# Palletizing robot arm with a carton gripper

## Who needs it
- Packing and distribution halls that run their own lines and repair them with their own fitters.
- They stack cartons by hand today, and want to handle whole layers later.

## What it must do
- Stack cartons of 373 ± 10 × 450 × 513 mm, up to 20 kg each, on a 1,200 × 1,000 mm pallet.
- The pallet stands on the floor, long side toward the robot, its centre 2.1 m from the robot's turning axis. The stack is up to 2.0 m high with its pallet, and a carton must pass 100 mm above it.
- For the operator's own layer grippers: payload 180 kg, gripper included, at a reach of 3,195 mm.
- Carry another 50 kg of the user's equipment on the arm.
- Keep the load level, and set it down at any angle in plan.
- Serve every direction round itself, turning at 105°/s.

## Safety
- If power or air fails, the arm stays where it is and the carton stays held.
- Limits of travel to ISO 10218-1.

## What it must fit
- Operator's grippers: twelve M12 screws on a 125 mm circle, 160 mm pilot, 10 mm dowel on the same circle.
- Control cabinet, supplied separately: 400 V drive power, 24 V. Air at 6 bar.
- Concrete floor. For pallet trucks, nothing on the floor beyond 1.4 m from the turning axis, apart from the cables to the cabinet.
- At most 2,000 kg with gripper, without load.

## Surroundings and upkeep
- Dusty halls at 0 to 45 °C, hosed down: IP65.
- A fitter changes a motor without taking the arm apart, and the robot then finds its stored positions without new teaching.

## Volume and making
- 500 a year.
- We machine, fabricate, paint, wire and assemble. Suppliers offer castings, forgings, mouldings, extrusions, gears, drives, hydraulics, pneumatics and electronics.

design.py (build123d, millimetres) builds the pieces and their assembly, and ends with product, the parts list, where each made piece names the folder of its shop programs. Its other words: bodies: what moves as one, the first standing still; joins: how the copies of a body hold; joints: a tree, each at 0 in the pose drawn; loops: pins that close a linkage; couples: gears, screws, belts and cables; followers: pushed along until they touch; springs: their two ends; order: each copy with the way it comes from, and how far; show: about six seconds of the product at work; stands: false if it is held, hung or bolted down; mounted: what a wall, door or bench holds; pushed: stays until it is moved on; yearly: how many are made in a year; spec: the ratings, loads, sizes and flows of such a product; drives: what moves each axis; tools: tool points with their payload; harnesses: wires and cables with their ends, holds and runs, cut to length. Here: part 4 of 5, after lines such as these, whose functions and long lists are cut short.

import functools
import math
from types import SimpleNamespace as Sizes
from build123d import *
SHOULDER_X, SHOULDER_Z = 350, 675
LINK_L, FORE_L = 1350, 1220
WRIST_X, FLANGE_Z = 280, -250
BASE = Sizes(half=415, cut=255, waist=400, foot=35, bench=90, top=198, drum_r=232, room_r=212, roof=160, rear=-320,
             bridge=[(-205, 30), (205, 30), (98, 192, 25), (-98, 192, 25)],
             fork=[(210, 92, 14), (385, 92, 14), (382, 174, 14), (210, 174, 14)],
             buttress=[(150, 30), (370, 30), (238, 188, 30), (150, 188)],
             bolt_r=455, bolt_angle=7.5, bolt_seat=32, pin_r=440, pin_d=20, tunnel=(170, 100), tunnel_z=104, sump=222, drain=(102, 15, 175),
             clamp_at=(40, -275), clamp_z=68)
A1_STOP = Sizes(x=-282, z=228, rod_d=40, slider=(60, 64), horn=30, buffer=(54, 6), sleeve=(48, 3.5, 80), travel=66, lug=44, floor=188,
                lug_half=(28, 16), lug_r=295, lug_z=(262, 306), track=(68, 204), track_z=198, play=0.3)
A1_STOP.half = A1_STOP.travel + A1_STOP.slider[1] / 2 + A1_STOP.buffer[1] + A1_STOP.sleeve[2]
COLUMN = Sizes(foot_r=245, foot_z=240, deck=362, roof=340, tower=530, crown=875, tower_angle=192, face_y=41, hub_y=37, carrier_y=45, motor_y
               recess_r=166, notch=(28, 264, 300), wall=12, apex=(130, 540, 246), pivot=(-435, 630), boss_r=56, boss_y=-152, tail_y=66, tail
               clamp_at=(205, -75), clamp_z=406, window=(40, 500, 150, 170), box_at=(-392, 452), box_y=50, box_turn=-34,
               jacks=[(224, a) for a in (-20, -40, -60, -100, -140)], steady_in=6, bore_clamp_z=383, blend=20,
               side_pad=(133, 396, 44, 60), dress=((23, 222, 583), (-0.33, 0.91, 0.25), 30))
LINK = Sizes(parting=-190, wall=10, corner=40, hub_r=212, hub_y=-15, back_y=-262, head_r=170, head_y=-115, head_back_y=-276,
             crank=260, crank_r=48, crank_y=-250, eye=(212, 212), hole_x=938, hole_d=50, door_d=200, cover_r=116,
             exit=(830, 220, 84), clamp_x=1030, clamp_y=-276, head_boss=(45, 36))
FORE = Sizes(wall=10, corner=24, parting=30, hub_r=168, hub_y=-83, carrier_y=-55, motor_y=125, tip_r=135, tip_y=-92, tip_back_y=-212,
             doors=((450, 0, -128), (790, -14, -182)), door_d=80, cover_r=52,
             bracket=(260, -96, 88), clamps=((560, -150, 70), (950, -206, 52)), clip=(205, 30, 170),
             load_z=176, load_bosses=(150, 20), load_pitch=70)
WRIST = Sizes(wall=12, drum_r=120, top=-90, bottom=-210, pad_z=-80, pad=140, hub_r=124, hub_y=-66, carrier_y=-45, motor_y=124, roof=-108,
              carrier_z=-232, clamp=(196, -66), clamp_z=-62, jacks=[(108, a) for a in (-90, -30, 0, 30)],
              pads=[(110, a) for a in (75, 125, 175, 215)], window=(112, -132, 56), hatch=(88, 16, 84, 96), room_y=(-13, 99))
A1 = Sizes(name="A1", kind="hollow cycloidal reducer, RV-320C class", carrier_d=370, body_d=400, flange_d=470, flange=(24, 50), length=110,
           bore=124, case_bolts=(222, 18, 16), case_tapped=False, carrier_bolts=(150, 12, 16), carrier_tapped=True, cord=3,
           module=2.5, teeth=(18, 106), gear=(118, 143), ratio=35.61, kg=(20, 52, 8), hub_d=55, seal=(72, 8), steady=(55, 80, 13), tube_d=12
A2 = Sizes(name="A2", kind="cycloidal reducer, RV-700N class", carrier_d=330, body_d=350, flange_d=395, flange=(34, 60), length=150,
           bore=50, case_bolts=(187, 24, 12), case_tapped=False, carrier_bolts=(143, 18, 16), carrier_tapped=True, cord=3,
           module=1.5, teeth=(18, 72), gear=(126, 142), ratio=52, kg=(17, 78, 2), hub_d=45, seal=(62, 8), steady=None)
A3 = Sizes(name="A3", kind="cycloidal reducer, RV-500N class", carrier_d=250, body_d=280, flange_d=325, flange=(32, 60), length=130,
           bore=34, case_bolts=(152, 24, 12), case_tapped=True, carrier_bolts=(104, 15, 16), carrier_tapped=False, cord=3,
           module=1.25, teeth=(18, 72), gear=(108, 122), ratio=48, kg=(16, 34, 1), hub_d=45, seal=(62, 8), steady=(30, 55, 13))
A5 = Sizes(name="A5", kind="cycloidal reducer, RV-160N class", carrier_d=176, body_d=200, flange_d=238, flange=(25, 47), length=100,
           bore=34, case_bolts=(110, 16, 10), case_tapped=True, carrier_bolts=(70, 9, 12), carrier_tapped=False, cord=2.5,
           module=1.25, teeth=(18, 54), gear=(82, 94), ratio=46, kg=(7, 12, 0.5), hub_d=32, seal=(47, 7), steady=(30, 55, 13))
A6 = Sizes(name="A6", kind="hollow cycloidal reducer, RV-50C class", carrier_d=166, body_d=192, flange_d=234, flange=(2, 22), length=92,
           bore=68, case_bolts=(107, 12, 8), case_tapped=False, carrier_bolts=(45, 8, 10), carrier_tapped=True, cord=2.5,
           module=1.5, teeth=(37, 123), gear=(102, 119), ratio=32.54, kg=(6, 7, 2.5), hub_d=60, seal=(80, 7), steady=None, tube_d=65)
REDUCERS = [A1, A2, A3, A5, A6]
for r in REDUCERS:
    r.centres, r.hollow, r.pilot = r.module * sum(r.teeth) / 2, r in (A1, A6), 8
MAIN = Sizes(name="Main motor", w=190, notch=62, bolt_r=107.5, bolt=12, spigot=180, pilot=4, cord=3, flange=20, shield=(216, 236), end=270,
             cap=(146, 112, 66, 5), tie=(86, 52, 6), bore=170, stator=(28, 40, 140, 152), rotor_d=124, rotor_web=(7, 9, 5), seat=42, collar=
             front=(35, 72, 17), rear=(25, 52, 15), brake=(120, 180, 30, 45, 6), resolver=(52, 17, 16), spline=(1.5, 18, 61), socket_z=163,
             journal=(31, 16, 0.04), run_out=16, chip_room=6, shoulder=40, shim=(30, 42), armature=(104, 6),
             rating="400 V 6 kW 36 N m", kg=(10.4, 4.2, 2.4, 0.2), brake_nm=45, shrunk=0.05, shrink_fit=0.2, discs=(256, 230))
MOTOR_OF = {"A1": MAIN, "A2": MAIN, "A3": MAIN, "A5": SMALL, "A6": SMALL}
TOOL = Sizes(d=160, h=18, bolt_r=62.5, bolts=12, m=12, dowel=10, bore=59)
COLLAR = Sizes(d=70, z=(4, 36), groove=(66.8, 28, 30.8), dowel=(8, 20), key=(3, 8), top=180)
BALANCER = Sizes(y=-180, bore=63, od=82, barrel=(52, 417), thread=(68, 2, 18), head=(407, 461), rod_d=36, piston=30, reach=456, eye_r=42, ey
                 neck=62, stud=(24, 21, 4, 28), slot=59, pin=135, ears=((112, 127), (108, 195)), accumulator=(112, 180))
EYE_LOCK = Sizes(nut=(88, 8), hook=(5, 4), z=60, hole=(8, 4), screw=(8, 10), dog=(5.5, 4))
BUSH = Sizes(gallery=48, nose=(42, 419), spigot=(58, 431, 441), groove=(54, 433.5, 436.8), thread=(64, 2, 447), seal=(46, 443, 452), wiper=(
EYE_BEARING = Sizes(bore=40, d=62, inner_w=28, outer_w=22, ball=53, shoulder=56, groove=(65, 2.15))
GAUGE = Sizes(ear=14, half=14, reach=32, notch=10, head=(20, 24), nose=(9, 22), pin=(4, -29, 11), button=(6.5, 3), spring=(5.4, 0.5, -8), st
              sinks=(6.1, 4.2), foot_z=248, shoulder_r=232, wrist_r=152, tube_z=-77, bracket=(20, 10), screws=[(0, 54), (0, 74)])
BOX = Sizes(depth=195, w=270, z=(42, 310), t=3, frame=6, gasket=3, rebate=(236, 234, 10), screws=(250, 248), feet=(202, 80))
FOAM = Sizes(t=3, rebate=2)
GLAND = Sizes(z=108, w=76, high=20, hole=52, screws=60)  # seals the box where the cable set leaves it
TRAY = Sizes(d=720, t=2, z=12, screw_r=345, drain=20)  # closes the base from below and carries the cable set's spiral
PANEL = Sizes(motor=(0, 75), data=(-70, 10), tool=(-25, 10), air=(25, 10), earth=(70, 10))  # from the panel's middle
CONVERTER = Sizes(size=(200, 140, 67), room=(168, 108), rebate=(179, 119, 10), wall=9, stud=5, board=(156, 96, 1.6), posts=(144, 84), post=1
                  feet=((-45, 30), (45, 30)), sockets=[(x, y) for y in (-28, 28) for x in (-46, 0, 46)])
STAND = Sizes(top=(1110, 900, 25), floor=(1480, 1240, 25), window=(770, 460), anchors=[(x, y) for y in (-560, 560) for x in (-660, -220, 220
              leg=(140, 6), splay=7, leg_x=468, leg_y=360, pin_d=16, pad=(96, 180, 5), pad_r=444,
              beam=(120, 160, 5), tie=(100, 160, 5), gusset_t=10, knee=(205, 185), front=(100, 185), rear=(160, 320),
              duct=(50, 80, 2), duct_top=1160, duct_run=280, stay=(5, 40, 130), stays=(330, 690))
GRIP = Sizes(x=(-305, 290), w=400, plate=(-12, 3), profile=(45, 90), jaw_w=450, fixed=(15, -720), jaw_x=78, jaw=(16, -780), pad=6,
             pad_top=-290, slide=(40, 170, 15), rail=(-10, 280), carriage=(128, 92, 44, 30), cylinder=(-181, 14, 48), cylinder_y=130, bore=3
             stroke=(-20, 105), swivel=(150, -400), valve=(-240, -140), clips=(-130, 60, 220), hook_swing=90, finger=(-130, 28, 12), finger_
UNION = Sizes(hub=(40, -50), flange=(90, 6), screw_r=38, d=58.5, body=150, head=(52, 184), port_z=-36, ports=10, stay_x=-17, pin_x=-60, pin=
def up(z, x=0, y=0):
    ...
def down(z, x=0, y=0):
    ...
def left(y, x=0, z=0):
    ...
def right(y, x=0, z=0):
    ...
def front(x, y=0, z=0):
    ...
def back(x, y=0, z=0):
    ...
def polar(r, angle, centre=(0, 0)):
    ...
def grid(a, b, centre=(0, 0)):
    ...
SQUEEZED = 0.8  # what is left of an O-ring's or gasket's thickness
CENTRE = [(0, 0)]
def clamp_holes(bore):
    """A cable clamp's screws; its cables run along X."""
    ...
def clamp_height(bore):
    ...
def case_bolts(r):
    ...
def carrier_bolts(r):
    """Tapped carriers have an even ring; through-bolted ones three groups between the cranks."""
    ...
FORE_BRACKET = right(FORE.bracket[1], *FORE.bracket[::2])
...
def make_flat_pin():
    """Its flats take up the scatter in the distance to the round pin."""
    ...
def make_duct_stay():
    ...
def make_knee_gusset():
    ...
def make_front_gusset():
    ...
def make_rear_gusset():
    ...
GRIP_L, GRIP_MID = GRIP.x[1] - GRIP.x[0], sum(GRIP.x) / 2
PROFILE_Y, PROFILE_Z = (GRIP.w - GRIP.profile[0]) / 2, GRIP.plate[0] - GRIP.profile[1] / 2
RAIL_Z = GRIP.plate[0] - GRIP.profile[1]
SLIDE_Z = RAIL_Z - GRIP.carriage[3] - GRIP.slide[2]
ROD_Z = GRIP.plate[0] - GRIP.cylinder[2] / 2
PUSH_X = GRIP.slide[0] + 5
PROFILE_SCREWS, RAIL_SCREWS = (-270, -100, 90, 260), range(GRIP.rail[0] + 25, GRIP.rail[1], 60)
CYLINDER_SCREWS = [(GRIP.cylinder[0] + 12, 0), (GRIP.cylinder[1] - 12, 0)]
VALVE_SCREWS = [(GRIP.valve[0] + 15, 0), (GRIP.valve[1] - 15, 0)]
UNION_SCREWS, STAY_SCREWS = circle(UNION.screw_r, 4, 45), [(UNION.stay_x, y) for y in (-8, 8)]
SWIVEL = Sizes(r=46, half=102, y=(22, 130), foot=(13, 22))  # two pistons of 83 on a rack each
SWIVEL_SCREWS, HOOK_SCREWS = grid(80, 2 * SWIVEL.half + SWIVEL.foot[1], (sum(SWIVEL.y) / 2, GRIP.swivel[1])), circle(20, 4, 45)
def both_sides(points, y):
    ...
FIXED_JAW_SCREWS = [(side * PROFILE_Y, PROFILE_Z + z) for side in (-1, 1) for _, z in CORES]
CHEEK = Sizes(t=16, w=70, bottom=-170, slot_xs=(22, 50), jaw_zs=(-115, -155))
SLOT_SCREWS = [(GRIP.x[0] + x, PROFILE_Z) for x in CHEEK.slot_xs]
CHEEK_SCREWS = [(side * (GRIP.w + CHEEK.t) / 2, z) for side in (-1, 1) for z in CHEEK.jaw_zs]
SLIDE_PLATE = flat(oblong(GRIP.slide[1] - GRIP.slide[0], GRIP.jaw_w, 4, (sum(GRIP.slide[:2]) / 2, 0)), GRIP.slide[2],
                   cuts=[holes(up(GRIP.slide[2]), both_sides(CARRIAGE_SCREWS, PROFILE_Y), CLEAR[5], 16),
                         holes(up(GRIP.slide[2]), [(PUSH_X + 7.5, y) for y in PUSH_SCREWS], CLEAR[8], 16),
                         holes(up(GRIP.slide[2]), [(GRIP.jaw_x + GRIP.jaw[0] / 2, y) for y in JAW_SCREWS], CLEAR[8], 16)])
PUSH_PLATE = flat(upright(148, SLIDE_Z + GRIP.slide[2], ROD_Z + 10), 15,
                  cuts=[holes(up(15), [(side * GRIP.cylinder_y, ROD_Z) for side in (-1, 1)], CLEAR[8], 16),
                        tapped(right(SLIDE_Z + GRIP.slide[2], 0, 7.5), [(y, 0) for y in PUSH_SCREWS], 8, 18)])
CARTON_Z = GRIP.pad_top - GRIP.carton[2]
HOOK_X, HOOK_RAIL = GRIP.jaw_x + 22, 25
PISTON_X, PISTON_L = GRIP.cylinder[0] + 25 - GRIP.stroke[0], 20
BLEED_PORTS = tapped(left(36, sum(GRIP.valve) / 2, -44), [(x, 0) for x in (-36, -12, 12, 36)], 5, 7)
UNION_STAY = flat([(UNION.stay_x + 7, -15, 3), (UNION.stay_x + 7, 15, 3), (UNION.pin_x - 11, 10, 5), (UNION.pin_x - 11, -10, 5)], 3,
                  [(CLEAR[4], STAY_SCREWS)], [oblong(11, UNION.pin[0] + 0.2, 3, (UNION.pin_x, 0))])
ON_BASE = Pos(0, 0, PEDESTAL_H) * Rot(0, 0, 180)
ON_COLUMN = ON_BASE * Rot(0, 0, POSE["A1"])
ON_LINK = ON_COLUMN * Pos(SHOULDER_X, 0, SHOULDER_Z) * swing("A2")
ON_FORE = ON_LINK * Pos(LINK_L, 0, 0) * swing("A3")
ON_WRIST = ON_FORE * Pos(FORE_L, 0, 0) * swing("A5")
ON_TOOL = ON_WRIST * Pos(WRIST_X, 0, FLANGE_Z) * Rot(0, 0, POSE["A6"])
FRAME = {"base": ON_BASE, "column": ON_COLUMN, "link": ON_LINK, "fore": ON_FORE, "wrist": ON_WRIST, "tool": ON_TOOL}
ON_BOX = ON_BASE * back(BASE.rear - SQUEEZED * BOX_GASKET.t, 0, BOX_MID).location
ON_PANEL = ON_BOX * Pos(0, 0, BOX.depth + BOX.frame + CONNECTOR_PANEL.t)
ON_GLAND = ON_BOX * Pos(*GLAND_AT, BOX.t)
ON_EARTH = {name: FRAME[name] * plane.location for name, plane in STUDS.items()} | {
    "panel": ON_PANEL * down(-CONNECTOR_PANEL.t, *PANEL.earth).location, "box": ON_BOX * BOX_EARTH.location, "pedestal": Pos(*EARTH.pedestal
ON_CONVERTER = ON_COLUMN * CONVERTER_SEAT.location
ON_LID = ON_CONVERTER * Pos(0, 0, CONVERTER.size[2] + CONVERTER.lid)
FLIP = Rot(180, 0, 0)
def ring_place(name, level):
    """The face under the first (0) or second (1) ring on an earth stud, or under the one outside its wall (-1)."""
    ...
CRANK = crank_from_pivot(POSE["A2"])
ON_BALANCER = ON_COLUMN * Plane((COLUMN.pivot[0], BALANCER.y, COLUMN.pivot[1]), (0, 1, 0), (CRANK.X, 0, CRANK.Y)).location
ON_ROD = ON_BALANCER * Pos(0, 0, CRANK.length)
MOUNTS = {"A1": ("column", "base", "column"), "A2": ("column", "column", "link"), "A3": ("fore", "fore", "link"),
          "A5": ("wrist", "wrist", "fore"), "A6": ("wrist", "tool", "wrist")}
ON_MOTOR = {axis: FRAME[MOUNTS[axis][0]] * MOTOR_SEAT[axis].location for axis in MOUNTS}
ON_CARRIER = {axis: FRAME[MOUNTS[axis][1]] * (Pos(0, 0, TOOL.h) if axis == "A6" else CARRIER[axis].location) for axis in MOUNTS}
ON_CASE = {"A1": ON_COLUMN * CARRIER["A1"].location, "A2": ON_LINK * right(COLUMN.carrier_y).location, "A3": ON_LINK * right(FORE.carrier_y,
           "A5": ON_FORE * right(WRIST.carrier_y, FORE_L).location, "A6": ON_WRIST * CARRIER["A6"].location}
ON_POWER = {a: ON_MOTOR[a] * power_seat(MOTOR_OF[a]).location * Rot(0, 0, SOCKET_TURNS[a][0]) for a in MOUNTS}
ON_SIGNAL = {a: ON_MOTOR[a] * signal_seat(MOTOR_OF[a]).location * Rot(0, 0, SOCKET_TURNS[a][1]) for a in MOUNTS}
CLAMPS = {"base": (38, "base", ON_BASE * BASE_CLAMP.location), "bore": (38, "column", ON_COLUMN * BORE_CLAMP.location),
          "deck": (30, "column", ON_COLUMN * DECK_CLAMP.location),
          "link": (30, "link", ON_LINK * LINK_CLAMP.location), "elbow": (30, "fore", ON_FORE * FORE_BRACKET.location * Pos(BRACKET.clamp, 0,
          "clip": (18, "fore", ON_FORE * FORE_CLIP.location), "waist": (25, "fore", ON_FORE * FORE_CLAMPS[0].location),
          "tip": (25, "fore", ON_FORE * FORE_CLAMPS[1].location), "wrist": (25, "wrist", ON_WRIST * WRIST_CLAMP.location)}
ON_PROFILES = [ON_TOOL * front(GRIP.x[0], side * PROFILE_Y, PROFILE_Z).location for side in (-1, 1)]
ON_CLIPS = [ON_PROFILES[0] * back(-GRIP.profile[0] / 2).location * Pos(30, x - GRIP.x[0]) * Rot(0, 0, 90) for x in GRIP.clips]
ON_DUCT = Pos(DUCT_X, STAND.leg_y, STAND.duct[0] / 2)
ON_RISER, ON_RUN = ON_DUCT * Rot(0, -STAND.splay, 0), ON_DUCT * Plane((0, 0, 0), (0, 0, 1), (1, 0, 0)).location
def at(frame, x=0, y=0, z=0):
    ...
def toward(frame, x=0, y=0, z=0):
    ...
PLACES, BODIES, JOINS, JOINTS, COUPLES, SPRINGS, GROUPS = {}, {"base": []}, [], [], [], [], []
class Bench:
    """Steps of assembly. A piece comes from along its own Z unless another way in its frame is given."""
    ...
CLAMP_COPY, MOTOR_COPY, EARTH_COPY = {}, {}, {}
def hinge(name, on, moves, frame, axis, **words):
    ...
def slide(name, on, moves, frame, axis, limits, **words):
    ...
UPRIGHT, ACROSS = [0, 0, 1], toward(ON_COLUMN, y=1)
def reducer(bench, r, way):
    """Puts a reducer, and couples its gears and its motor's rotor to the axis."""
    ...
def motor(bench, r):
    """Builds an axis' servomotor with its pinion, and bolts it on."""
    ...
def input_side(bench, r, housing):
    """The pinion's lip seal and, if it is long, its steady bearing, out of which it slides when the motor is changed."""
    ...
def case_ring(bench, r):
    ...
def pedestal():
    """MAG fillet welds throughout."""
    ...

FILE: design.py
def column():
    b = Bench("column")
    casting_copy = b.put("Rotating column", ON_COLUMN)
    b.fittings("column")
    crown = ON_COLUMN * Pos(SHOULDER_X, 0, COLUMN.crown)
    b.put("Gauge bracket", crown * front(-GAUGE.bracket[0] / 2).location, (0, 1, 0))
    b.screws(crown * Pos(0, 0, GAUGE.bracket[1]), GAUGE.screws, 6, 20)
    b.cartridge("A2", crown * left(EAR[0], 0, EAR[1]).location, "column")
    input_side(b, A1, casting_copy)
    input_side(b, A2, casting_copy)
    d, wide = TUBE_SEALS["A1"]
    b.put(f"Lip seal {A1.tube_d}x{d}x{wide}", ON_COLUMN * Pos(0, 0, COLUMN.roof), (0, 0, -1), 120, joins=[(casting_copy, "press")])
    case_ring(b, A1)
    reducer(b, A1, -1)
    b.screws(ON_CASE["A1"] * Pos(0, 0, A1.flange[0]) * FLIP, case_bolts(A1), A1.case_bolts[2], 50)
    return b


def base():
    b, s = Bench("base"), A1_STOP
    casting_copy = b.put("Base", ON_BASE)
    rod = ON_BASE * right(0, s.x, s.z).location
    b.put("Stop slider", ON_BASE * front(s.x, 0, s.z).location, (0, 1, 0), 80, "A1 stop")
    ends = lambda near, long: [rod * Pos(0, 0, z) for z in (near, -near - long)]
    b.put("Stop sleeve", ends(s.half - s.sleeve[2], s.sleeve[2]), (0, 1, 0), 80)
    b.put("Stop ring", ends(s.travel + s.slider[1] / 2, s.buffer[1]), (0, 1, 0), joins=[("Stop rod-1", "press")])
    b.put("Stop rod", rod, travel=2 * (s.half + s.lug) + 10, joins=[(casting_copy, "press")])
    b.fittings("base")
    b.o_ring(ON_CARRIER["A1"], BASE.sump, A1.cord)
    b.mount("column", column(), travel=90)
    b.screws(ON_BASE * down(BASE.roof).location, carrier_bolts(A1), A1.carrier_bolts[2], 55)
    b.o_ring(ON_BASE * down(BASE.roof).location, A1.tube_d, A1.cord)
    b.put("Guide tube", ON_BASE, (0, 0, -1), 380)
    b.screws(ON_BASE * GUIDE_TUBE_CUTS[0].plane.location, GUIDE_TUBE_CUTS[0].points, 6, 20)
    return b


def link_arm():
    b = Bench("link")
    b.put("Link arm", ON_LINK)
    b.fittings("link")
    case_ring(b, A2)
    reducer(b, A2, -1)
    b.screws(ON_CASE["A2"] * Pos(0, 0, A2.flange[0]) * FLIP, case_bolts(A2), A2.case_bolts[2], 45)
    door = ON_LINK * right(LINK.back_y).location
    b.put("Link cover", door)
    b.screws(door * Pos(0, 0, LINK_COVER.t), LINK_COVER.rounds[0][1], 6, 12)
    return b


def forearm():
    b = Bench("fore")
    casting_copy = b.put("Forearm", ON_FORE)
    b.fittings("fore")
    input_side(b, A3, casting_copy)
    reducer(b, A3, 1)
    b.screws(ON_CARRIER["A3"] * Pos(0, 0, carrier_grip(A3)), carrier_bolts(A3), A3.carrier_bolts[2], 80)
    for door in FORE_DOORS:
        b.put("Forearm cover", ON_FORE * door.location)
        b.screws(ON_FORE * door.offset(FORE_COVER.t).location, FORE_COVER.rounds[0][1], 6, 12)
    return b


def wrist():
    b, flange = Bench("wrist"), Bench("tool")
    casting_copy = b.put("Wrist frame", ON_WRIST)
    b.fittings("wrist")
    input_side(b, A5, casting_copy)
    input_side(b, A6, casting_copy)
    b.seal(ON_WRIST * Pos(WRIST_X, 0, WRIST.top - TUBE_SEALS["A6"][1]), A6.tube_d, *TUBE_SEALS["A6"], casting_copy)
    case_ring(b, A6)
    reducer(b, A6, -1)
    b.screws(ON_CASE["A6"] * Pos(0, 0, A6.flange[0] + 8.5) * FLIP, case_bolts(A6), A6.case_bolts[2], 25)
    held = [(flange.put("Tool flange", ON_TOOL), "press")]
    flange.put("Tube pin", ON_TOOL * Pos(*TUBE_KEY[0], 0.2), joins=held)
    flange.put("Carrier pin", ON_TOOL * down(TOOL.h + COLLAR.dowel[1] / 2).location * Pos(*CARRIER_DOWEL[0]), (0, 0, -1), joins=held)
    flange.put("Wrist tube", ON_TOOL, joins=held)
    flange.put("O-ring 66.5x2", ON_TOOL * Pos(0, 0, sum(COLLAR.groove[1:]) / 2), travel=COLLAR.top)
    b.mount("flange", flange, ON_TOOL, (0, 0, -1), COLLAR.top + 10)
    b.screws(ON_TOOL * down(11).location, carrier_bolts(A6), A6.carrier_bolts[2], 25, "tool")
    reducer(b, A5, 1)
    b.screws(ON_CARRIER["A5"] * Pos(0, 0, carrier_grip(A5)), carrier_bolts(A5), A5.carrier_bolts[2], 80)
    return b


def counterbalance(bench):
    c, cylinder, gland, rod = BALANCER, Bench("balancer"), Bench("balancer"), Bench("balancer rod")
    barrel_copy = cylinder.put("Balancer barrel", ON_BALANCER)
    cylinder.put("Balancer head", ON_BALANCER, joins=[(barrel_copy, "weld")])  # TIG fillet
    rod.put("Piston rod", ON_ROD)
    rod.put("O-ring 20.5x2.5", ON_ROD * Pos(0, 0, c.piston - c.reach - c.stud[2] / 2), (0, 0, -1), 40)
    rod.put("Piston", ON_ROD, (0, 0, -1))
    rod.put("Piston seal", ON_ROD, (0, 0, -1), 30)
    cylinder.mount("piston", rod, ON_BALANCER, (0, 0, -1), 700)
    gland.put("Rod bush", ON_BALANCER)
    gland.put("Rod seal", ON_BALANCER * Pos(0, 0, BUSH.seal[1] + 1), travel=30)
    gland.put("Rod wiper", ON_BALANCER, travel=20)
    gland.put("O-ring 54x2.5", ON_BALANCER * Pos(0, 0, sum(BUSH.groove[1:]) / 2), (0, 0, -1), 30)
    cylinder.mount("gland", gland, ON_BALANCER, travel=330)
    e, rings, locked = EYE_BEARING, [], Bench("balancer")
    eyes = cylinder.put("Rod eye", ON_ROD, body="balancer rod"), locked.put("Cylinder eye", ON_BALANCER * FLIP)
    locked.put("Eye lock nut", ON_BALANCER * Pos(0, 0, c.barrel[0] - EYE_LOCK.nut[1]), travel=30)
    cylinder.mount("cylinder eye", locked, ON_BALANCER, (0, 0, -1), 40)
    cylinder.put("Dog screw", ON_BALANCER * LOCK_SEAT.plane.location, travel=20)
    for eye, (place, own, pinned) in zip(eyes, ((ON_ROD, "balancer rod", "link"), (ON_BALANCER * FLIP, "balancer", "column"))):
        across = place * front(0).location
        outer, inner = cylinder.unit([("Eye race", across, own), ("Eye ball", across, pinned)])
        cylinder.put("Eye circlip", across * Pos(0, 0, e.outer_w / 2), travel=20, body=own, joins=[(eye, "snap")])
        JOINS.append([outer, eye, "press"])
        sides = [across, across * FLIP] if pinned == "link" else [across]
        rings.append([inner, *(cylinder.put("Pin spacer", side * Pos(0, 0, e.inner_w / 2), travel=20, body=pinned) for side in sides)])
    for k, instrument in enumerate(("Pressure gauge", "Bursting disc")):
        cylinder.put("Accumulator", ON_BALANCER * down(c.head[0], *polar(*c.ears[k])).location, travel=20)
        cylinder.put(instrument, ON_BALANCER * port_plane(1 - k).location, travel=20)
    cylinder.put("Filling coupling", ON_BALANCER * FILLER.location, travel=20)
    cylinder.put("Breather", ON_BALANCER * VENT.plane.location, travel=20)
    bench.mount("counterbalance", cylinder, ON_BALANCER, (0, 1, 0), 150)
    rear = ON_COLUMN * left(c.y - e.inner_w / 2, *COLUMN.pivot).location
    crank = ON_LINK * left(LINK.crank_y, 0, LINK.crank).location
    for pin, body, gripped in ((rear, "column", [*rings[1], "Rotating column-1"]), (crank, "link", [*rings[0], "Link arm-1"])):
        bench.put("Balancer pin", pin, (0, 0, -1), 150, body, [(name, "press") for name in gripped])
        bench.put("Pin cap", pin * Pos(0, 0, c.pin), travel=30, body=body)
        bench.screws(pin * Pos(0, 0, c.pin + 8), CENTRE, 12, 25, body)
    hinge("balancer swing", "column", "balancer", ON_BALANCER, ACROSS, range=[-2, 37])
    shut, full = c.barrel[0] + c.thread[2] - 2 + c.reach, c.barrel[1] - c.piston + c.reach
    slide("balancer stroke", "balancer", "balancer rod", ON_ROD, toward(ON_ROD, z=1), (shut - CRANK.length, full - CRANK.length))


def gripper(bench):
    g, b, jaw, hook = GRIP, Bench("tool"), Bench("jaw"), Bench("hook")
    top = ON_TOOL * up(g.plate[1]).location
    b.put("Gripper plate", ON_TOOL)
    b.put("Frame profile", ON_PROFILES, (0, -1, 0))
    b.screws(top, both_sides([(x, 0) for x in PROFILE_SCREWS], PROFILE_Y), 8, 30)
    for side in (-1, 1):
        rail, cylinder = ON_TOOL * Pos(0, side * PROFILE_Y, RAIL_Z), ON_TOOL * Pos(0, side * g.cylinder_y, ROD_Z)
        b.unit([("Cylinder barrel", cylinder, "tool"), ("Cylinder rod", cylinder, "jaw")], (0, 0, -1), 120)
        b.screws(top * Pos(0, side * g.cylinder_y), CYLINDER_SCREWS, 6, 25)
        b.put("Guide rail", rail, (0, 0, -1))
        b.screws(rail * down(-10).location, [(x, 0) for x in RAIL_SCREWS], 5, 20)
        b.put("Guide carriage", rail, (1, 0, 0), 220, "jaw")
    b.put("Valve block", ON_TOOL * Pos(0, 0, g.plate[0]), (0, 0, -1), 120)
    b.screws(top, VALVE_SCREWS, 8, 25)
    b.put("Bleed valve", [ON_TOOL * Pos(0, 0, g.plate[0]) * BLEED_PORTS.plane.location * Pos(*p) for p in BLEED_PORTS.points], travel=12)
    pad_z = (g.pad_top + g.fixed[1]) / 2
    fixed = b.put("Fixed jaw", ON_TOOL * back(g.x[0]).location)
    b.screws(ON_TOOL * back(g.x[0] - g.fixed[0]).location, FIXED_JAW_SCREWS, 10, 35)
    for k, side in enumerate((-1, 1)):
        slots = [ON_TOOL * (left if k else right)(side * g.w / 2, *p).location for p in SLOT_SCREWS]
        for slot in slots:
            b.put("Slot nut", slot, (1, 0, 0), GRIP_L)
        b.put("Jaw cheek", ON_TOOL * right(side * g.w / 2 + k * CHEEK.t).location, (0, 0, -side))
        b.put("Screw M8x25", [slot * Pos(0, 0, CHEEK.t) for slot in slots], travel=30)
        b.put("Profile cap", ON_PROFILES[k] * Pos(0, 0, GRIP_L), travel=20, joins=[(f"Frame profile-{k + 1}", "press")])
    b.screws(ON_TOOL * back(g.x[0] - g.fixed[0]).location, CHEEK_SCREWS, 8, 30)
    b.put("Jaw pad", ON_TOOL * front(g.x[0], 0, pad_z).location, joins=[(fixed, "glue")])
    for clip in ON_CLIPS:
        b.put("Hose clip", clip)
        b.screws(clip * Pos(0, 0, 10), CENTRE, 4, 16)
    bench.mount("gripper frame", b, ON_TOOL, (0, 0, -1), 40)
    b = bench
    b.screws(ON_TOOL * down(g.plate[0]).location, TOOL_BOLTS, TOOL.m, 25, "tool")
    head = ON_WRIST * Pos(WRIST_X, 0, FLANGE_Z)
    b.unit([("Union body", ON_TOOL, "tool"), ("Union head", head, "wrist")], (0, 0, -1), 210)
    b.screws(ON_TOOL * down(g.plate[0] - UNION.flange[1]).location, UNION_SCREWS, 5, 16, "tool")
    b.put("Union pin", ON_WRIST * Pos(WRIST_X + UNION.pin_x, 0, WRIST.top - UNION.pin[2]), travel=30, body="wrist", joins=[("Wrist frame-1", "press")])
    b.put("Union stay", head * Pos(0, 0, UNION.head[1]), travel=30, body="wrist")
    b.screws(head * Pos(0, 0, UNION.head[1] + UNION_STAY.t), STAY_SCREWS, 4, 8, "wrist")
    jaw.put("Slide plate", ON_TOOL * Pos(0, 0, SLIDE_Z))
    moving = jaw.put("Moving jaw", ON_TOOL * front(g.jaw_x).location, (0, -1, 0))
    jaw.screws(ON_TOOL * Pos(0, 0, SLIDE_Z + g.slide[2]), SLIDE_PLATE.cuts[2].points, 8, 30)
    jaw.put("Push plate", ON_TOOL * front(PUSH_X).location, (0, 1, 0))
    jaw.screws(ON_TOOL * down(SLIDE_Z).location, SLIDE_PLATE.cuts[1].points, 8, 30)
    b.mount("moving jaw", jaw, ON_TOOL, (0, 0, -1), 130)
    b.screws(ON_TOOL * down(SLIDE_Z).location, SLIDE_PLATE.cuts[0].points, 5, 20, "jaw")
    b.screws(ON_TOOL * front(PUSH_X + PUSH_PLATE.t).location, PUSH_PLATE.cuts[0].points, 8, 25, "jaw")
    b.put("Jaw pad", ON_TOOL * back(g.jaw_x, 0, pad_z).location, body="jaw", joins=[(moving, "glue")])
    b.unit([("Swivel drive", ON_TOOL, "jaw"), ("Swivel flange", ON_TOOL, "hook")], (1, 0, 0))
    b.screws(ON_TOOL * front(g.jaw_x + g.jaw[0] + SWIVEL.foot[0]).location, SWIVEL_SCREWS, 8, 25, "jaw")
    rail = hook.put("Hook rail", ON_TOOL * right(0, HOOK_X, CARTON_Z - HOOK_RAIL / 2).location)  # TIG fillets
    hook.put("Hook arm", ON_TOOL * right(g.finger[2] / 2).location, (0, 1, 0), joins=[(rail, "weld")])
    hook.put("Hook finger", [ON_TOOL * right(y + g.finger[2] / 2).location for y in (-g.finger_y, 0, g.finger_y)], (-1, 0, 0), joins=[(rail, "weld")])
    b.mount("hook", hook, ON_TOOL, (0, -1, 0), 60)
    b.screws(ON_TOOL * right(-g.finger[2] / 2, *g.swivel).location, HOOK_SCREWS, 8, 25, "hook")
    # The carton stops the jaw before the pistons reach their ends.
    slide("jaw", "tool", "jaw", ON_TOOL * Pos(g.carriage[0], 0, RAIL_Z), toward(ON_TOOL, x=1), (0, g.stroke[1]))
    hinge("hook", "jaw", "hook", ON_TOOL * left(20, *g.swivel).location, toward(ON_TOOL, y=-1), range=[0, g.hook_swing])


def connector_box(bench):
    b, inside = Bench("base"), Rot(90, 0, 0)
    wall = b.put("Box shell", ON_BOX)  # TIG seams
    decks = [b.put("Box deck", ON_BOX * Pos(0, y) * inside, (0, 1, 0), 200, joins=[(wall, "weld")]) for y in (BOX.t - BOX_H / 2, BOX_H / 2)]
    b.put("Box frame", ON_BOX * Pos(0, 0, BOX.depth), joins=[(name, "weld") for name in (wall, *decks)])
    b.earth_bolt("box", BOX.t)
    bench.put("Box gasket", ON_BOX * Pos(0, 0, -SQUEEZED * BOX_GASKET.t))
    bench.mount("connector box", b, ON_BOX, travel=120)
    bench.put("Screw M8x16", [ON_BOX * Pos(*p, BOX.t) for p in BOX_FEET], travel=BOX.depth + 30)


def connector_panel(bench):
    b = Bench("base")
    b.put("Connector panel", ON_PANEL * Pos(0, 0, -CONNECTOR_PANEL.t))
    b.put("Motor socket", ON_PANEL * Pos(*PANEL.motor))
    b.screws(ON_PANEL * Pos(0, 0, 4), SOCKET_SCREWS, 4, 8)
    for piece, place in (("Panel socket", PANEL.data), ("Tool socket", PANEL.tool), ("Air fitting", PANEL.air)):
        b.put(piece, ON_PANEL * Pos(*place))
    b.earth_bolt("panel", CONNECTOR_PANEL.t)
    b.earth_nuts("panel", 0, 1)
    bench.put("Panel gasket", ON_BOX * Pos(0, 0, BOX.depth + BOX.frame - FOAM.rebate))
    bench.mount("panel", b, ON_PANEL, travel=60)
    bench.screws(ON_PANEL, PANEL_SCREWS, 6, 12)


def converter(bench):
    c, lid = CONVERTER, Bench("column")
    bench.put("Converter box", ON_CONVERTER, body="column")
    bench.put("Sealing washer", [ON_CONVERTER * Pos(*p, c.wall) for p in c.feet], travel=70, body="column")
    bench.screws(ON_CONVERTER * Pos(0, 0, c.wall + 1), c.feet, 8, 20, "column")
    bench.put("Board post", [ON_CONVERTER * Pos(*p, c.wall) for p in grid(*c.posts)], travel=70, body="column")
    bench.put("Converter board", ON_CONVERTER * Pos(0, 0, c.wall + c.post), body="column")
    bench.screws(ON_CONVERTER * Pos(0, 0, c.wall + c.post + c.board[2]), grid(*c.posts), 3, 6, "column")
    bench.put("Converter gasket", ON_CONVERTER * Pos(0, 0, c.size[2] - FOAM.rebate), body="column")
    lid.put("Converter lid", ON_LID * Pos(0, 0, -c.lid))
    lid.put("Panel socket", [ON_LID * Pos(*p) for p in c.sockets])
    bench.mount("converter lid", lid, ON_LID, travel=50)
    bench.screws(ON_LID, LID_SCREWS, 4, 12, "column")


def robot():
    b = Bench("base")
    b.mount("base", base())
    b.o_ring(ON_CARRIER["A2"], A2.seal[0], A2.cord, "column")
    b.mount("link arm", link_arm(), ON_COLUMN, (0, -1, 0), 130)
    b.screws(ON_MOTOR["A2"], carrier_bolts(A2), A2.carrier_bolts[2], 55, "column")
    for r, name, bench, way, frame, head_y, length in ((A3, "forearm", forearm(), 1, ON_LINK * Pos(LINK_L, 0), LINK.head_back_y + 31, 150),
                                                       (A5, "wrist", wrist(), 1, ON_FORE * Pos(FORE_L, 0), FORE.tip_back_y + 16, 120)):
        case_ring(b, r)
        b.mount(name, bench, ON_COLUMN, (0, way, 0), 120)
        b.screws(frame * right(head_y).location, case_bolts(r), r.case_bolts[2], length, MOUNTS[r.name][2])
    for r in REDUCERS:
        motor(b, r)
    counterbalance(b)
    b.put("Cable bracket", ON_FORE * FORE_BRACKET.location, body="fore")
    b.screws(ON_FORE * FORE_BRACKET.offset(BRACKET.t).location, clamp_holes(38), 6, 16, "fore")
    connector_box(b)
    for bore, body, place in CLAMPS.values():
        b.put(f"Cable clamp {bore}", place, body=body, travel=30)
    converter(b)
    # The cable set is laid in the open clamps. Its bare panel ends go down the guide tube, round the base and into the box, so no plug passes there.
    for name in CLAMPS:
        b.close_clamp(name)
    b.put("Grommet", ON_LINK * right(LINK.back_y).location, travel=20, body="link", joins=[("Link cover-1", "snap")])
    b.put("Cable gland", ON_GLAND, travel=BOX.depth + 30)
    b.put("Screw M5x25", [ON_GLAND * Pos(*p, GLAND.high) for p in grid(GLAND.screws, GLAND.screws)], travel=BOX.depth + 30)
    tray = ON_BASE * down(TRAY.z).location
    b.put("Cable tray", tray)
    b.screws(tray * Pos(0, 0, TRAY.t), TRAY_SCREWS, 6, 12)
    b.earth_nuts("link", 0, body="link")
    b.earth_nuts("column", 0, 1, body="column")
    b.earth_nuts("box", 0, -1)
    b.earth_nuts("base", 0)
    connector_panel(b)
    return b

def station():
    """On site the finished robot is set on its pedestal and gets its gripper."""
    b = Bench("base")
    b.mount("pedestal", pedestal())
    b.put("Anchor bolt", [Pos(*p, STAND.floor[2]) for p in STAND.anchors], travel=40)
    b.put("Duct grommet", ON_RISER * Pos(0, 0, STAND.duct_top), joins=[("Duct riser-1", "press")])
    b.put("Duct grommet", ON_RUN * Pos(0, 0, STAND.duct_run), joins=[("Duct run-1", "press")])
    for piece, p in zip(("Base pin", "Flat pin"), BASE_PINS):
        b.put(piece, ON_BASE * Pos(*p) * Rot(0, 0, 45), joins=[("Top plate-1", "press")])
    b.mount("robot", robot(), travel=60)
    for pair in zip(BASE_BOLTS[::2], BASE_BOLTS[1::2]):
        for piece, z in (("Base washer", BASE.bolt_seat), ("Base bolt", BASE.bolt_seat + 4)):
            b.put(piece, [ON_BASE * Pos(*p, z) for p in pair])
            b.steps[-1] = {"put": b.steps[-1]["put"], "path": [[0, 0, 80], [400 * v for v in toward(ON_BASE, *pair[0])]]}
    EARTH_COPY["pedestal"] = b.put("Earth stud", ON_EARTH["pedestal"], travel=20)
    b.earth_nuts("base", 1)
    b.earth_nuts("pedestal", 0)
    b.put("Flange pin", ON_TOOL * Pos(*TOOL_DOWEL[0], -8), (0, 0, -1), body="tool", joins=[("Tool flange-1", "press")])
    gripper(b)
    b.earth_nuts("panel", -1)
    b.put("Motor plug", ON_PANEL * Pos(*PANEL.motor))
    b.put("Carton", ON_TOOL * Pos(GRIP.x[0] + GRIP.pad - 1, 0, CARTON_Z), (0, -1, 0), 480, "tool")
    return b


MAIN_STEPS = station().steps
slide("A1 stop", "base", "A1 stop", ON_BASE * Pos(A1_STOP.x, 0, A1_STOP.z), toward(ON_BASE, y=1), (-A1_STOP.travel, A1_STOP.travel))


# ================================================================ wiring
# The control cabinet is left out; its stop circuit takes the power off the drives, and the brakes then close.
# From its five servo drivers: 400 V through the motor socket and one cable a motor. A1 to A3 take 13 A over a cycle,
# 22 A at rated torque and 52 A at peak; A5 and A6 take 5.5, 7 and 21 A. The drivers limit the current and guard the cables.
# From its brake outputs: 24 V, 1.3 A and 0.8 A, on two more cores of the same cables.
# From its 24 V supply: 0.4 A through the data socket to the converter board, which feeds and reads the resolvers with their temperature sensors.
# Through the tool socket and the rotary union: 24 V for the gripper's switches, four outputs of 0.1 A to its valves, and four inputs from
# the pressure, jaw and hook switches, on which the controller stops. Air at 6 bar runs beside them.
# Each valve has a coil for either way. Without current it centres and vents its lines up to the pilot check valves, which shut:
# jaw and hook stay where they are, and a carton stays held. The same holds without air. The bleed valves then free them by hand.
# Each motor's earth core ends on its socket's shell and its stator, and so bonds the housing and the casting that this is bolted to.
# Earth leads go from the panel's bolt to column and link arm, and to box, base and pedestal.
DATA_PINS = ["+24V", "GND", "TX_P", "TX_N", "RX_P", "RX_N"]
TOOL_PINS = ["TOOL_24V", "TOOL_0V", "SHUT_JAW", "OPEN_JAW", "SWING_IN", "SWING_OUT", "AIR_GOOD", "JAW_ON_CARTON", "HOOK_IN", "HOOK_OUT"]
RESOLVER_PINS = ["{}_EXC_P", "{}_EXC_N", "{}_SIN_P", "{}_SIN_N", "{}_COS_P", "{}_COS_N", "{}_TEMP", "GND"]
SOCKET_OF = {name: k for k, name in enumerate(("data", "A1", "A2", "A3", "A5", "A6"))}  # in the converter's lid
COLOURS = ["white", "brown", "green", "yellow", "grey", "pink", "blue", "red", "black", "violet"]
B, C, L, F, W, T = (functools.partial(at, frame) for frame in FRAME.values())
FREE_LENGTH = {
    "data panel-box": 260, "tool panel-box": 250, "air panel-box": 245, "earth panel-box": 260, "A1 panel-box": 285, "A2 panel-box": 280,
    "A3 panel-box": 280, "A5 panel-box": 280, "A6 panel-box": 285, "box-base": 530, "base-bore": 1850, "bore-A1 power": 220, "bore-A2 power": 420, "bore-earth": 235,
    "bore-data lid": 660, "bore-deck": 270, "deck-column bond": 245, "deck-link": 1760, "link-link bond": 115, "link-elbow": 690, "elbow-waist": 435,
    "waist-tip": 400, "tip-wrist": 950, "elbow-clip": 540, "clip-A3 power": 290, "clip-A3 signal": 455, "wrist-A5 power": 310, "wrist-A5 signal": 495,
    "wrist-A6 power": 120, "wrist-A6 signal": 300, "wrist-tool union": 250, "wrist-air union": 270,
    "deck-A3 lid": 610, "deck-A5 lid": 570, "deck-A6 lid": 535, "A1 signal-A1 lid": 775, "A2 signal-A2 lid": 1055, "socket-board": 80,
    "panel stud-box stud": 200, "box stud-base stud": 110, "base stud-pedestal stud": 160,
    "socket-main winding": 120, "socket-main brake": 175, "socket-main resolver": 150, "socket-main sensor": 185,
    "socket-wrist winding": 75, "socket-wrist brake": 115, "socket-wrist resolver": 105, "socket-wrist sensor": 145,
    "plug-duct": 420, "data-duct": 595, "tool-duct": 545, "supply-duct": 3235, "bond-duct": 425, "duct-outlet": 1435, "outlet-cabinet": 63,
    "union lead-valves": 90, "union air-inlet": 130, "jaw input-jaw switch": 100, "hook input-clip 1": 680, "out valve-clip 1": 775, "in valve-clip 1": 800,
    "clip 1-clip 2": 192, "clip 2-clip 3": 162, "clip 3-out port": 485, "clip 3-in port": 510, "clip 3-hook switches": 500,
    "open valve 1-open port 1": 225, "shut valve 1-shut port 1": 285, "open valve 2-open port 2": 200, "shut valve 2-shut port 2": 265}


def end(on, by, frame, point=(0, 0, 0), out=(0, 0, 1), row=(0, 1, 0), **words):
    return {"on": on, "by": by, "at": at(frame, *point), "out": toward(frame, *out), "row": toward(frame, *row), **words}


def earth_end(name, level, out):
    return end(EARTH_COPY[name], "ring M8", ring_place(name, level), out=(*out, 0), row=(0, 0, 1))


def fork(frame, point, along):
    return {"at": at(frame, *point), "along": toward(frame, *along)}


def run(*stops, **words):
    """Ends and holds by name, and between them the points over which the fitter leads the run."""
    names, via = [stop for stop in stops if isinstance(stop, str)], []
    for stop in stops:
        via += [stop, FREE_LENGTH.get(f"{stop}-{names[names.index(stop) + 1]}", 0)] if stop in names[:-1] else [stop]
    return {"via": via, **words}


def signal_nets(name):
    return DATA_PINS if name == "data" else [pin.format(name) for pin in RESOLVER_PINS]


def motor_cores(axis):
    """Net, size, colour and current."""
    size, amps, brake = (4, 13, 1.3) if MOTOR_OF[axis] is MAIN else (1, 5.5, 0.8)
    return [*((f"{axis}_{phase}", size, colour, amps) for phase, colour in zip("UVW", ("brown", "black", "grey"))), ("PE", size, "green-yellow", 0),
            (f"{axis}_BRAKE", 0.5, "red", brake), (f"{axis}_BRAKE_RETURN", 0.5, "blue", brake)]


def cable(kind, d, start, stop, cores):
    return {"kind": kind, "d": d, "from": start, "to": stop, "cores": [[net, str(k), str(k), *rest] for k, (net, *rest) in enumerate(cores, 1)]}


def signal_cable(name, start):
    nets = signal_nets(name)
    return cable(f"{len(nets)}x0.25 screened twisted-pair robot cable", 6.5, start, f"{name} lid",
                 [(net, colour, 0.4 if name == "data" and net in DATA_PINS[:2] else 0.05) for net, colour in zip(nets, COLOURS)])


def tool_cable(start, stop):
    return cable("10x0.14 robot cable", 5.8, start, stop, [(net, colour, 0.3 if net == TOOL_PINS[1] else 0.1) for net, colour in zip(TOOL_PINS, COLOURS)])


def signal_ends(name):
    k = SOCKET_OF[name]
    ends = {f"{name} lid": end(f"Panel socket-{k + 1}", "M12 8", ON_LID, (*CONVERTER.sockets[k], 14), keyed="coding ring and label")}
    if name in MOUNTS:
        ends[f"{name} signal"] = end(MOTOR_COPY[name].signal, "M17 8", ON_SIGNAL[name], (SIGNAL_SOCKET[3], 0, SIGNAL_SOCKET[2]), (1, 0, 0))
    return ends


def cable_set():
    """From the connector panel up through A1, along the A2 axis into the link arm, and in loops round A3 and A5."""
    inward, union = (0, 0, -1), ON_WRIST * Pos(WRIST_X + 6, 0, FLANGE_Z + UNION.head[1])
    ends = {"data panel": end("Panel socket-7", "solder", ON_PANEL, (*PANEL.data, -8), inward, pitch=1.6),
            "tool panel": end("Tool socket-1", "solder", ON_PANEL, (*PANEL.tool, -8), inward, pitch=1.4),
            "air panel": end("Air fitting-1", "fitting", ON_PANEL, (*PANEL.air, -14), inward),
            "earth panel": earth_end("panel", 0, (0, 1)), "earth": earth_end("column", 0, (0, 1)),
            "column bond": earth_end("column", 1, (-0.6, 1)), "link bond": earth_end("link", 0, (-1, 1)),
            "tool union": end("Union head-1", "M12 12", union, (0, UNION.ports, 0), after="Union stay-1"),
            "air union": end("Union head-1", "fitting", union, (0, -UNION.ports, 0), after="Union stay-1")}
    cables = [signal_cable("data", "data panel"), {"kind": "black PU hose 8x6", "d": 8, "from": "air panel", "to": "air union"}, tool_cable("tool panel", "tool union")]
    for k, axis in enumerate(MOUNTS):
        ends[f"{axis} panel"] = end("Motor socket-1", "screw", ON_PANEL, (20 * (k - 2), PANEL.motor[1], -10), inward, pitch=5)
        ends[f"{axis} power"] = end(MOTOR_COPY[axis].power, "M23 6", ON_POWER[axis], (POWER_SOCKET[3], 0, POWER_SOCKET[2]), (1, 0, 0))
        cores = motor_cores(axis)
        cables.append(cable(f"4x{cores[0][1]}+2x0.5 screened robot cable 600 V", 12 if MOTOR_OF[axis] is MAIN else 8.5, f"{axis} panel", f"{axis} power",
                            [(net, f"{colour} {size} mm2", amps) for net, size, colour, amps in cores]))
    for name in ("data", "A3", "A5", "A6"):
        ends |= signal_ends(name)
    holds = {name: {"by": CLAMP_COPY[name], "after": CLAMP_COPY[name], **fork(place, (0, 0, clamp_height(bore) / 2), (1, 0, 0))}
             for name, (bore, _, place) in CLAMPS.items()}
    holds |= {"box": {"by": "Cable gland-1", "after": "Cable gland-1", **fork(ON_GLAND, (0, 0, GLAND.high / 2), inward)}}
    # Between the clamp in the base and the one on the A1 axis, 1.85 m of the set lie in a spiral on the greased tray.
    # There it winds and rolls freely, so A1 twists it by 100 degrees a metre at most, of the 150 that its thickest cables bear.
    spiral = [B(*polar(260 - 18 * k, 315 + 45 * k), TRAY.z + 18) for k in range(7)]
    runs = [*(run(name, "box") for name in ends if name.endswith("panel")),
            run("box", B(-230, -35, 90), B(-150, -140, 56), B(-80, -235, 46), "base", cover="braid"),
            run("base", *spiral, B(0, -135, 36), B(65, -75, 65), B(48, -15, 120), B(15, 0, 200), B(0, 0, 280), "bore", cover="braid"),
            run("bore", C(-18, -16, 495), "A1 power"), run("bore", C(20, 25, 480), C(70, 90, 515), C(170, 125, 545), "A2 power"),
            run("bore", C(-8, -35, 440), C(-18, -100, 390), "earth"), run("bore", C(-30, -60, 465), C(-150, -150, 420), C(-390, -170, 430), "data lid"),
            run("bore", C(19, -70, 476), "deck", cover="braid"), run("deck", C(20, -115, 400), C(-40, -105, 385), "column bond"), run("link", "link bond"),
            run("deck", C(90, -340, 430), C(190, -500, 540), C(310, -480, 650), L(0, -330), L(0, -270), L(70, -185), L(300, -190), L(650, -195), L(830, -265), "link",
                cover="braid"),
            run("link", L(1200, -330, 20), L(1370, -360, 70), F(20, -340, 110), "elbow", cover="braid"),
            run("elbow", F(400, -250, 78), "waist", "tip", cover="braid"),
            run("tip", F(1100, -270, 50), F(1220, -400, 20), W(130, -400, -20), W(196, -230, -40), "wrist", cover="braid"),
            run("elbow", F(300, -290, 120), F(310, -190, 170), F(215, -70, 188), "clip"),
            run("clip", F(195, 140, 185), F(130, 215, 125), "A3 power"), run("clip", F(200, 160, 185), F(150, 290, 180), F(95, 362, 145), "A3 signal"),
            *(run("deck", C(10, -100, 440), C(-80, -125, 450 + z), C(-270, -150, 470 + 2 * z), f"{axis} lid") for axis, z in (("A3", 10), ("A5", 0), ("A6", -10))),
            run("wrist", "A6 power"), run("wrist", W(196, 10, -10), W(205, -20, 70), W(215, -10, 122), "A6 signal"),
            run("wrist", W(165, 100, -10), "A5 power"), run("wrist", W(175, 100, -25), W(180, 240, -40), W(165, 315, -38), "A5 signal"),
            *(run("wrist", W(200, 10, 0), W(245, y, z), name) for name, y, z in (("tool union", 15, 40), ("air union", -5, 25)))]
    return {"name": "Cable set", "after": "@converter lid", "ends": ends, "holds": holds, "runs": runs,
            "cables": cables + [signal_cable(axis, f"{axis} signal") for axis in ("A3", "A5", "A6")],
            "wires": [["PE", "earth panel.1", "earth.1", "10 mm2 flex green-yellow"], ["PE", "column bond.1", "link bond.1", "4 mm2 flex green-yellow"]]}


def bond(after, start, stop):
    """An earth lead between two studs; each is given by its name, the ring's level and the way out."""
    ends = {f"{stud[0]} stud": earth_end(*stud) for stud in (start, stop)}
    return {"name": f"{stop[0].capitalize()} bond", "after": after, "ends": ends, "runs": [run(*ends)],
            "wires": [["PE", *(f"{name}.1" for name in ends), "10 mm2 flex green-yellow"]]}


def resolver_cable(axis, *points):
    return {"name": f"{axis} resolver cable", "after": "@converter lid", "ends": signal_ends(axis), "runs": [run(f"{axis} signal", *points, f"{axis} lid")],
            "cables": [signal_cable(axis, f"{axis} signal")]}


def motor_leads(axis):
    """Inside a motor. The winding's leads are soldered to the power socket in the open housing, and the brake's with the shield lying beside it.
    Those of the resolver and the winding's sensor plug into the signal socket's back while the cap is held off."""
    m, on, copy = MOTOR_OF[axis], ON_MOTOR[axis], MOTOR_COPY[axis]
    coil_r = (m.bore + m.rotor_d) / 4

    def leads(part, after, socket, unit, wires, *points):
        name = f"{m.name.split()[0].lower()} {part}"
        return {"name": f"{axis} {part} leads", "after": after, "ends": {"socket": socket, name: unit},
                "runs": [run("socket", *points, name)], "wires": [[net, f"socket.{k}", f"{name}.{k}", *rest] for k, (net, *rest) in enumerate(wires, 1)]}

    cups = [end(copy.power, "solder", on, (POWER_SOCKET[4] - m.w / 2, 0, m.socket_z + dz), (1, 0, 0), pitch=3.2) for dz in (-2, 4)]
    wires = [(net, f"{mm2} mm2 PTFE {colour}", amps) for net, mm2, colour, amps in motor_cores(axis)]
    pins = [end(copy.signal, plug, on, (SIGNAL_SOCKET[4] - m.cap[0] / 2, 0, m.shield[1] + z), (1, 0, 0)) for plug, z in (("JST GH 6", 15.3), ("JST GH 2", 10.7))]
    signals = [(net, f"AWG28 PTFE {colour}", 0.05) for net, colour in zip(signal_nets(axis), COLOURS)]
    return [leads("winding", copy.power, cups[0], end(copy.stator, "lead", on, (0, coil_r, m.stator[3]), (-1, 0, 0.5), pitch=3.2), wires[:4]),
            leads("brake", copy.hub, cups[1], end(copy.brake, "lead", on, (*polar(m.brake[0] / 2 - 1, 315), m.brake[1]), (-0.2, -0.5, -1), (1, 1, 0), pitch=2),
                  wires[4:], *(at(on, *polar(m.bore / 2 - 12, angle), m.socket_z + 2) for angle in (225, 270))),
            leads("resolver", copy.resolver, pins[0], end(copy.resolver, "lead", on, (*polar(m.resolver[0] / 2, 15), m.shield[1] + 6), (0.6, 1, 0.3), (0, 0, 1), pitch=1),
                  signals[:6], *(at(on, *polar(m.cap[1] / 2 - 7, angle), m.shield[1] + 14) for angle in (135, 100, 65))),
            leads("sensor", copy.resolver, pins[1] | {"fitted_in_place": True},
                  end(copy.stator, "lead", on, (*polar(coil_r, SENSOR_ANGLE), m.stator[3]), (0, 0, 1), pitch=1),
                  signals[6:], *(at(on, *sensor_way(m, inward), z) for inward, z in ((10, m.shield[1] + 11), (0, m.shield[1]), (0, m.shield[0] - 2 * SPIGOT))))]


def pigtail(name):
    k = SOCKET_OF[name]
    x, y = CONVERTER.sockets[k]
    return {"name": f"{name} pigtail", "after": "Converter gasket-1",
            "ends": {"socket": end(f"Panel socket-{k + 1}", "lead", ON_LID, (x, y, -8), (0, 0, -1), (1, 0, 0), pitch=1.3),
                     "board": {"board": "Converter board-1", "ref": f"J{k + 1}", "keyed": "each reaches only the socket below it"}},
            "runs": [run("socket", at(ON_LID, x + y / 3, y / 2, -22), at(ON_LID, x + y * 0.75, y * 0.75, -20), at(ON_LID, x + y / 2, y * 1.3, -20), "board")],
            "wires": [[net, f"socket.{j}", f"board.{j}", f"AWG26 {colour}", 0.4 if name == "data" and j < 3 else 0.05]
                      for j, (net, colour) in enumerate(zip(signal_nets(name), COLOURS), 1)]}


def gripper_lines():
    below, swivel_top, ends, runs, hoses = (0, 0, -1), GRIP.swivel[1] + SWIVEL.half, {}, [], []
    for side, copy in ((-1, "Cylinder barrel-1"), (1, "Cylinder barrel-2")):
        for job, x, port in (("open", GRIP.valve[0] + 20, GRIP.cylinder[0] + 15), ("shut", GRIP.valve[1] - 20, GRIP.cylinder[1] - 15)):
            pair = [f"{job} {part} {(side + 3) // 2}" for part in ("valve", "port")]
            ends[pair[0]] = end("Valve block-1", "fitting", ON_TOOL, (x, 17 + 6 * side, GRIP.plate[0] - 84), below)
            ends[pair[1]] = end(copy, "fitting", ON_TOOL, (port, side * GRIP.cylinder_y, GRIP.plate[0] - GRIP.cylinder[2]), below)
            runs.append(run(pair[0], T((x + port) / 2, 8 + 66 * side, -140), pair[1]))
            hoses.append(pair)
    for job, step in (("out", 0), ("in", 16)):
        pair = [f"{job} valve", f"{job} port"]
        ends[pair[0]] = end("Valve block-1", "fitting", ON_TOOL, (GRIP.valve[0], step - 8, -50), (-1, 0, 0))
        ends[pair[1]] = end("Swivel drive-1", "fitting", ON_TOOL, (GRIP.swivel[0], 45 + 2 * step, swivel_top))
        runs += [run(pair[0], T(-335, step - 10, -56), T(-365 - step, -40, -160), T(-375 - step, -150, -215), T(-365 - step, -240, -130), T(-280, -245, -55), "clip 1"),
                 run("clip 3", T(295, -205, -110), T(250, -90, -185), pair[1])]
        hoses.append(pair)
    valves, hub = ON_TOOL * front(GRIP.valve[1], 0, -52).location, ON_TOOL * back(3 - UNION.hub[0] / 2, 0, UNION.port_z).location
    ends |= {"union lead": end("Union body-1", "lead", hub, (-UNION.ports, 0, 0), pitch=1.2), "valves": end("Valve block-1", "M12 12", valves, (15, 0, 0)),
             "union air": end("Union body-1", "fitting", hub, (UNION.ports, 0, 0)), "inlet": end("Valve block-1", "fitting", valves, (-15, 0, 0)),
             "jaw input": end("Valve block-1", "M8 3", ON_TOOL, (GRIP.valve[0] + 30, -36, -40), (0, -1, 0), (1, 0, 0)),
             "jaw switch": end("Cylinder barrel-1", "lead", ON_TOOL, (PISTON_X, GRIP.cylinder[2] / 2 - GRIP.cylinder_y, ROD_Z), (-1, 0.5, 0), (0, 0, 1), pitch=1.2),
             "hook input": end("Valve block-1", "M8 4", ON_TOOL, (GRIP.valve[0], -25, -50), (-1, 0, 0)),
             "hook switches": end("Swivel drive-1", "lead", ON_TOOL, (GRIP.swivel[0] + 25, 60, swivel_top), pitch=1.2)}
    runs += [run("union lead", "valves"), run("union air", "inlet"), run("jaw input", "jaw switch"),
             run("hook input", T(-330, -27, -56), T(-350, -55, -150), T(-358, -150, -200), T(-350, -232, -125), T(-280, -240, -55), "clip 1"),
             run("clip 3", T(305, -205, -110), T(270, -90, -190), "hook switches")]
    switch = lambda start, stop, nets: cable(f"{len(nets) + 2}x0.14 robot cable", 3.5, start, stop, [(net, colour, 0.02) for net, colour in zip(TOOL_PINS[:2] + nets, COLOURS)])
    holds = {f"clip {k}": {"by": f"Hose clip-{k}", **fork(clip, (0, 15, 9), (1, 0, 0))} for k, clip in enumerate(ON_CLIPS, 1)}
    return {"name": "Gripper lines", "ends": ends, "holds": holds, "runs": runs + [run(*holds)],
            "cables": [*({"kind": "blue PU hose 6x4", "d": 6, "from": a, "to": b} for a, b in hoses), {"kind": "black PU hose 8x6", "d": 8, "from": "union air", "to": "inlet"},
                       tool_cable("union lead", "valves"), switch("jaw input", "jaw switch", TOOL_PINS[-3:-2]), switch("hook input", "hook switches", TOOL_PINS[-2:])]}


def cabinet_cables():
    """Cables, bonding lead and air go on down the duct to the cabinet; the air hose's spare length lies through the fork pockets."""
    top, down_duct = STAND.duct_top, functools.partial(at, ON_RISER)
    spare = [B(-630, 110, 90), B(-520, 290, 40), B(-330, 315, 85), B(-140, 310, 110), B(140, 305, 110), B(360, 290, 75), B(490, 120, 20),
             B(485, -120, 20), B(340, -280, 80), B(140, -300, 110), B(-140, -305, 110), B(-450, -325, 95), B(-620, -350, 125)]
    ends = {"plug": end("Motor socket-1", "heavy-duty", ON_PANEL, (82, PANEL.motor[1], 58), (1, 0, 0), drawn="Motor plug-1", after="Motor plug-1"),
            "data": end("Panel socket-7", "M12 8", ON_PANEL, (*PANEL.data, 14), keyed="coding ring and label"),
            "tool": end("Tool socket-1", "M12 12", ON_PANEL, (*PANEL.tool, 14)),
            "supply": end("Air fitting-1", "fitting", ON_PANEL, (*PANEL.air, 18)),
            "bond": earth_end("panel", -1, (1, 0))}
    runs = [run(name, *(spare if name == "supply" else [down_duct(-25, -70, top + 140)]), "duct") for name in ends]
    ends["cabinet"] = {"by": "open", "at": at(ON_DUCT, STAND.duct_run + 60), "out": [-1, 0, 0], "row": [0, 1, 0]}
    kinds = {"plug": ("motor cable", 22), "data": ("data cable", 8), "tool": ("control cable", 6), "supply": ("black PU hose 12x8", 12)}
    holds = {"duct": {"by": "Duct grommet-1", **fork(ON_RISER, (0, 0, top - 3), (0, 0, 1))},
             "outlet": {"by": "Duct grommet-2", **fork(ON_RUN, (0, 0, STAND.duct_run - 3), (0, 0, 1))}}
    return {"name": "Cabinet cables", "after": EARTH_COPY["pedestal"], "ends": ends, "holds": holds,
            "runs": runs + [run("duct", down_duct(0, 0, top / 2), down_duct(-5, 0, 80), at(ON_DUCT, 7, 0, 7), at(ON_DUCT, 80, 0, -5), "outlet", "cabinet", cover="ties")],
            "cables": [{"kind": kind, "d": d, "from": name, "to": "cabinet"} for name, (kind, d) in kinds.items()],
            "wires": [["PE", "bond.1", "cabinet.1", "16 mm2 flex green-yellow"]]}


HARNESSES = [cable_set(), resolver_cable("A1", C(-110, 110, 770), C(-270, 90, 700), C(-300, -60, 560), C(-370, -140, 470)),
             resolver_cable("A2", C(252, 292, 545), C(238, 222, 575), C(205, 140, 570), C(160, 120, 525), C(60, 60, 470), C(-20, -40, 470), C(-120, -135, 440), C(-300, -150, 400)),
             bond("Cable tray-1", ("panel", 1, (0, -1)), ("box", 0, (0, 1))), bond("Cable tray-1", ("box", -1, (1, 0)), ("base", 0, (-1, 0))),
             bond(EARTH_COPY["pedestal"], ("base", 1, (-1, -1)), ("pedestal", 0, (-1, 0))),
             *(harness for axis in MOUNTS for harness in motor_leads(axis)), *map(pigtail, SOCKET_OF), gripper_lines(), cabinet_cables()]


def placed(piece, shape):
    return [place * shape for place in PLACES[piece]]


if __name__ == "__main__":
    assembly = Compound(children=[
        *placed("Floor plate", make_floor_plate()),  # Floor plate
        *placed("Leg", make_leg()),  # Leg
        *placed("Beam", make_beam()),  # Beam
        *placed("Knee gusset", make_knee_gusset()),  # Knee gusset
        *placed("Front gusset", make_front_gusset()),  # Front gusset
        *placed("Rear gusset", make_rear_gusset()),  # Rear gusset
        *placed("Tie beam", make_tie_beam()),  # Tie beam
        *placed("Top plate", make_top_plate()),  # Top plate
        *placed("Foot pad", make_foot_pad()),  # Foot pad
        *placed("Duct stay", make_duct_stay()),  # Duct stay
        *placed("Duct riser", make_duct_riser()),  # Duct riser
        *placed("Duct run", make_duct_run()),  # Duct run
        *placed("Anchor bolt", make_bolt(20, STAND.floor[2])),  # Anchor bolt
        *placed("Duct grommet", make_duct_grommet()),  # Duct grommet
        *placed("Base pin", make_base_pin()),  # Base pin
        *placed("Flat pin", make_flat_pin()),  # Flat pin
        *placed("Base", make_base()),  # Base
        *placed("Stop slider", make_stop_slider()),  # Stop slider
        *placed("Stop ring", ring(A1_STOP.rod_d - 0.5, A1_STOP.buffer[0], 0, A1_STOP.buffer[1])),  # Stop ring
        *placed("Stop sleeve", make_stop_sleeve()),  # Stop sleeve
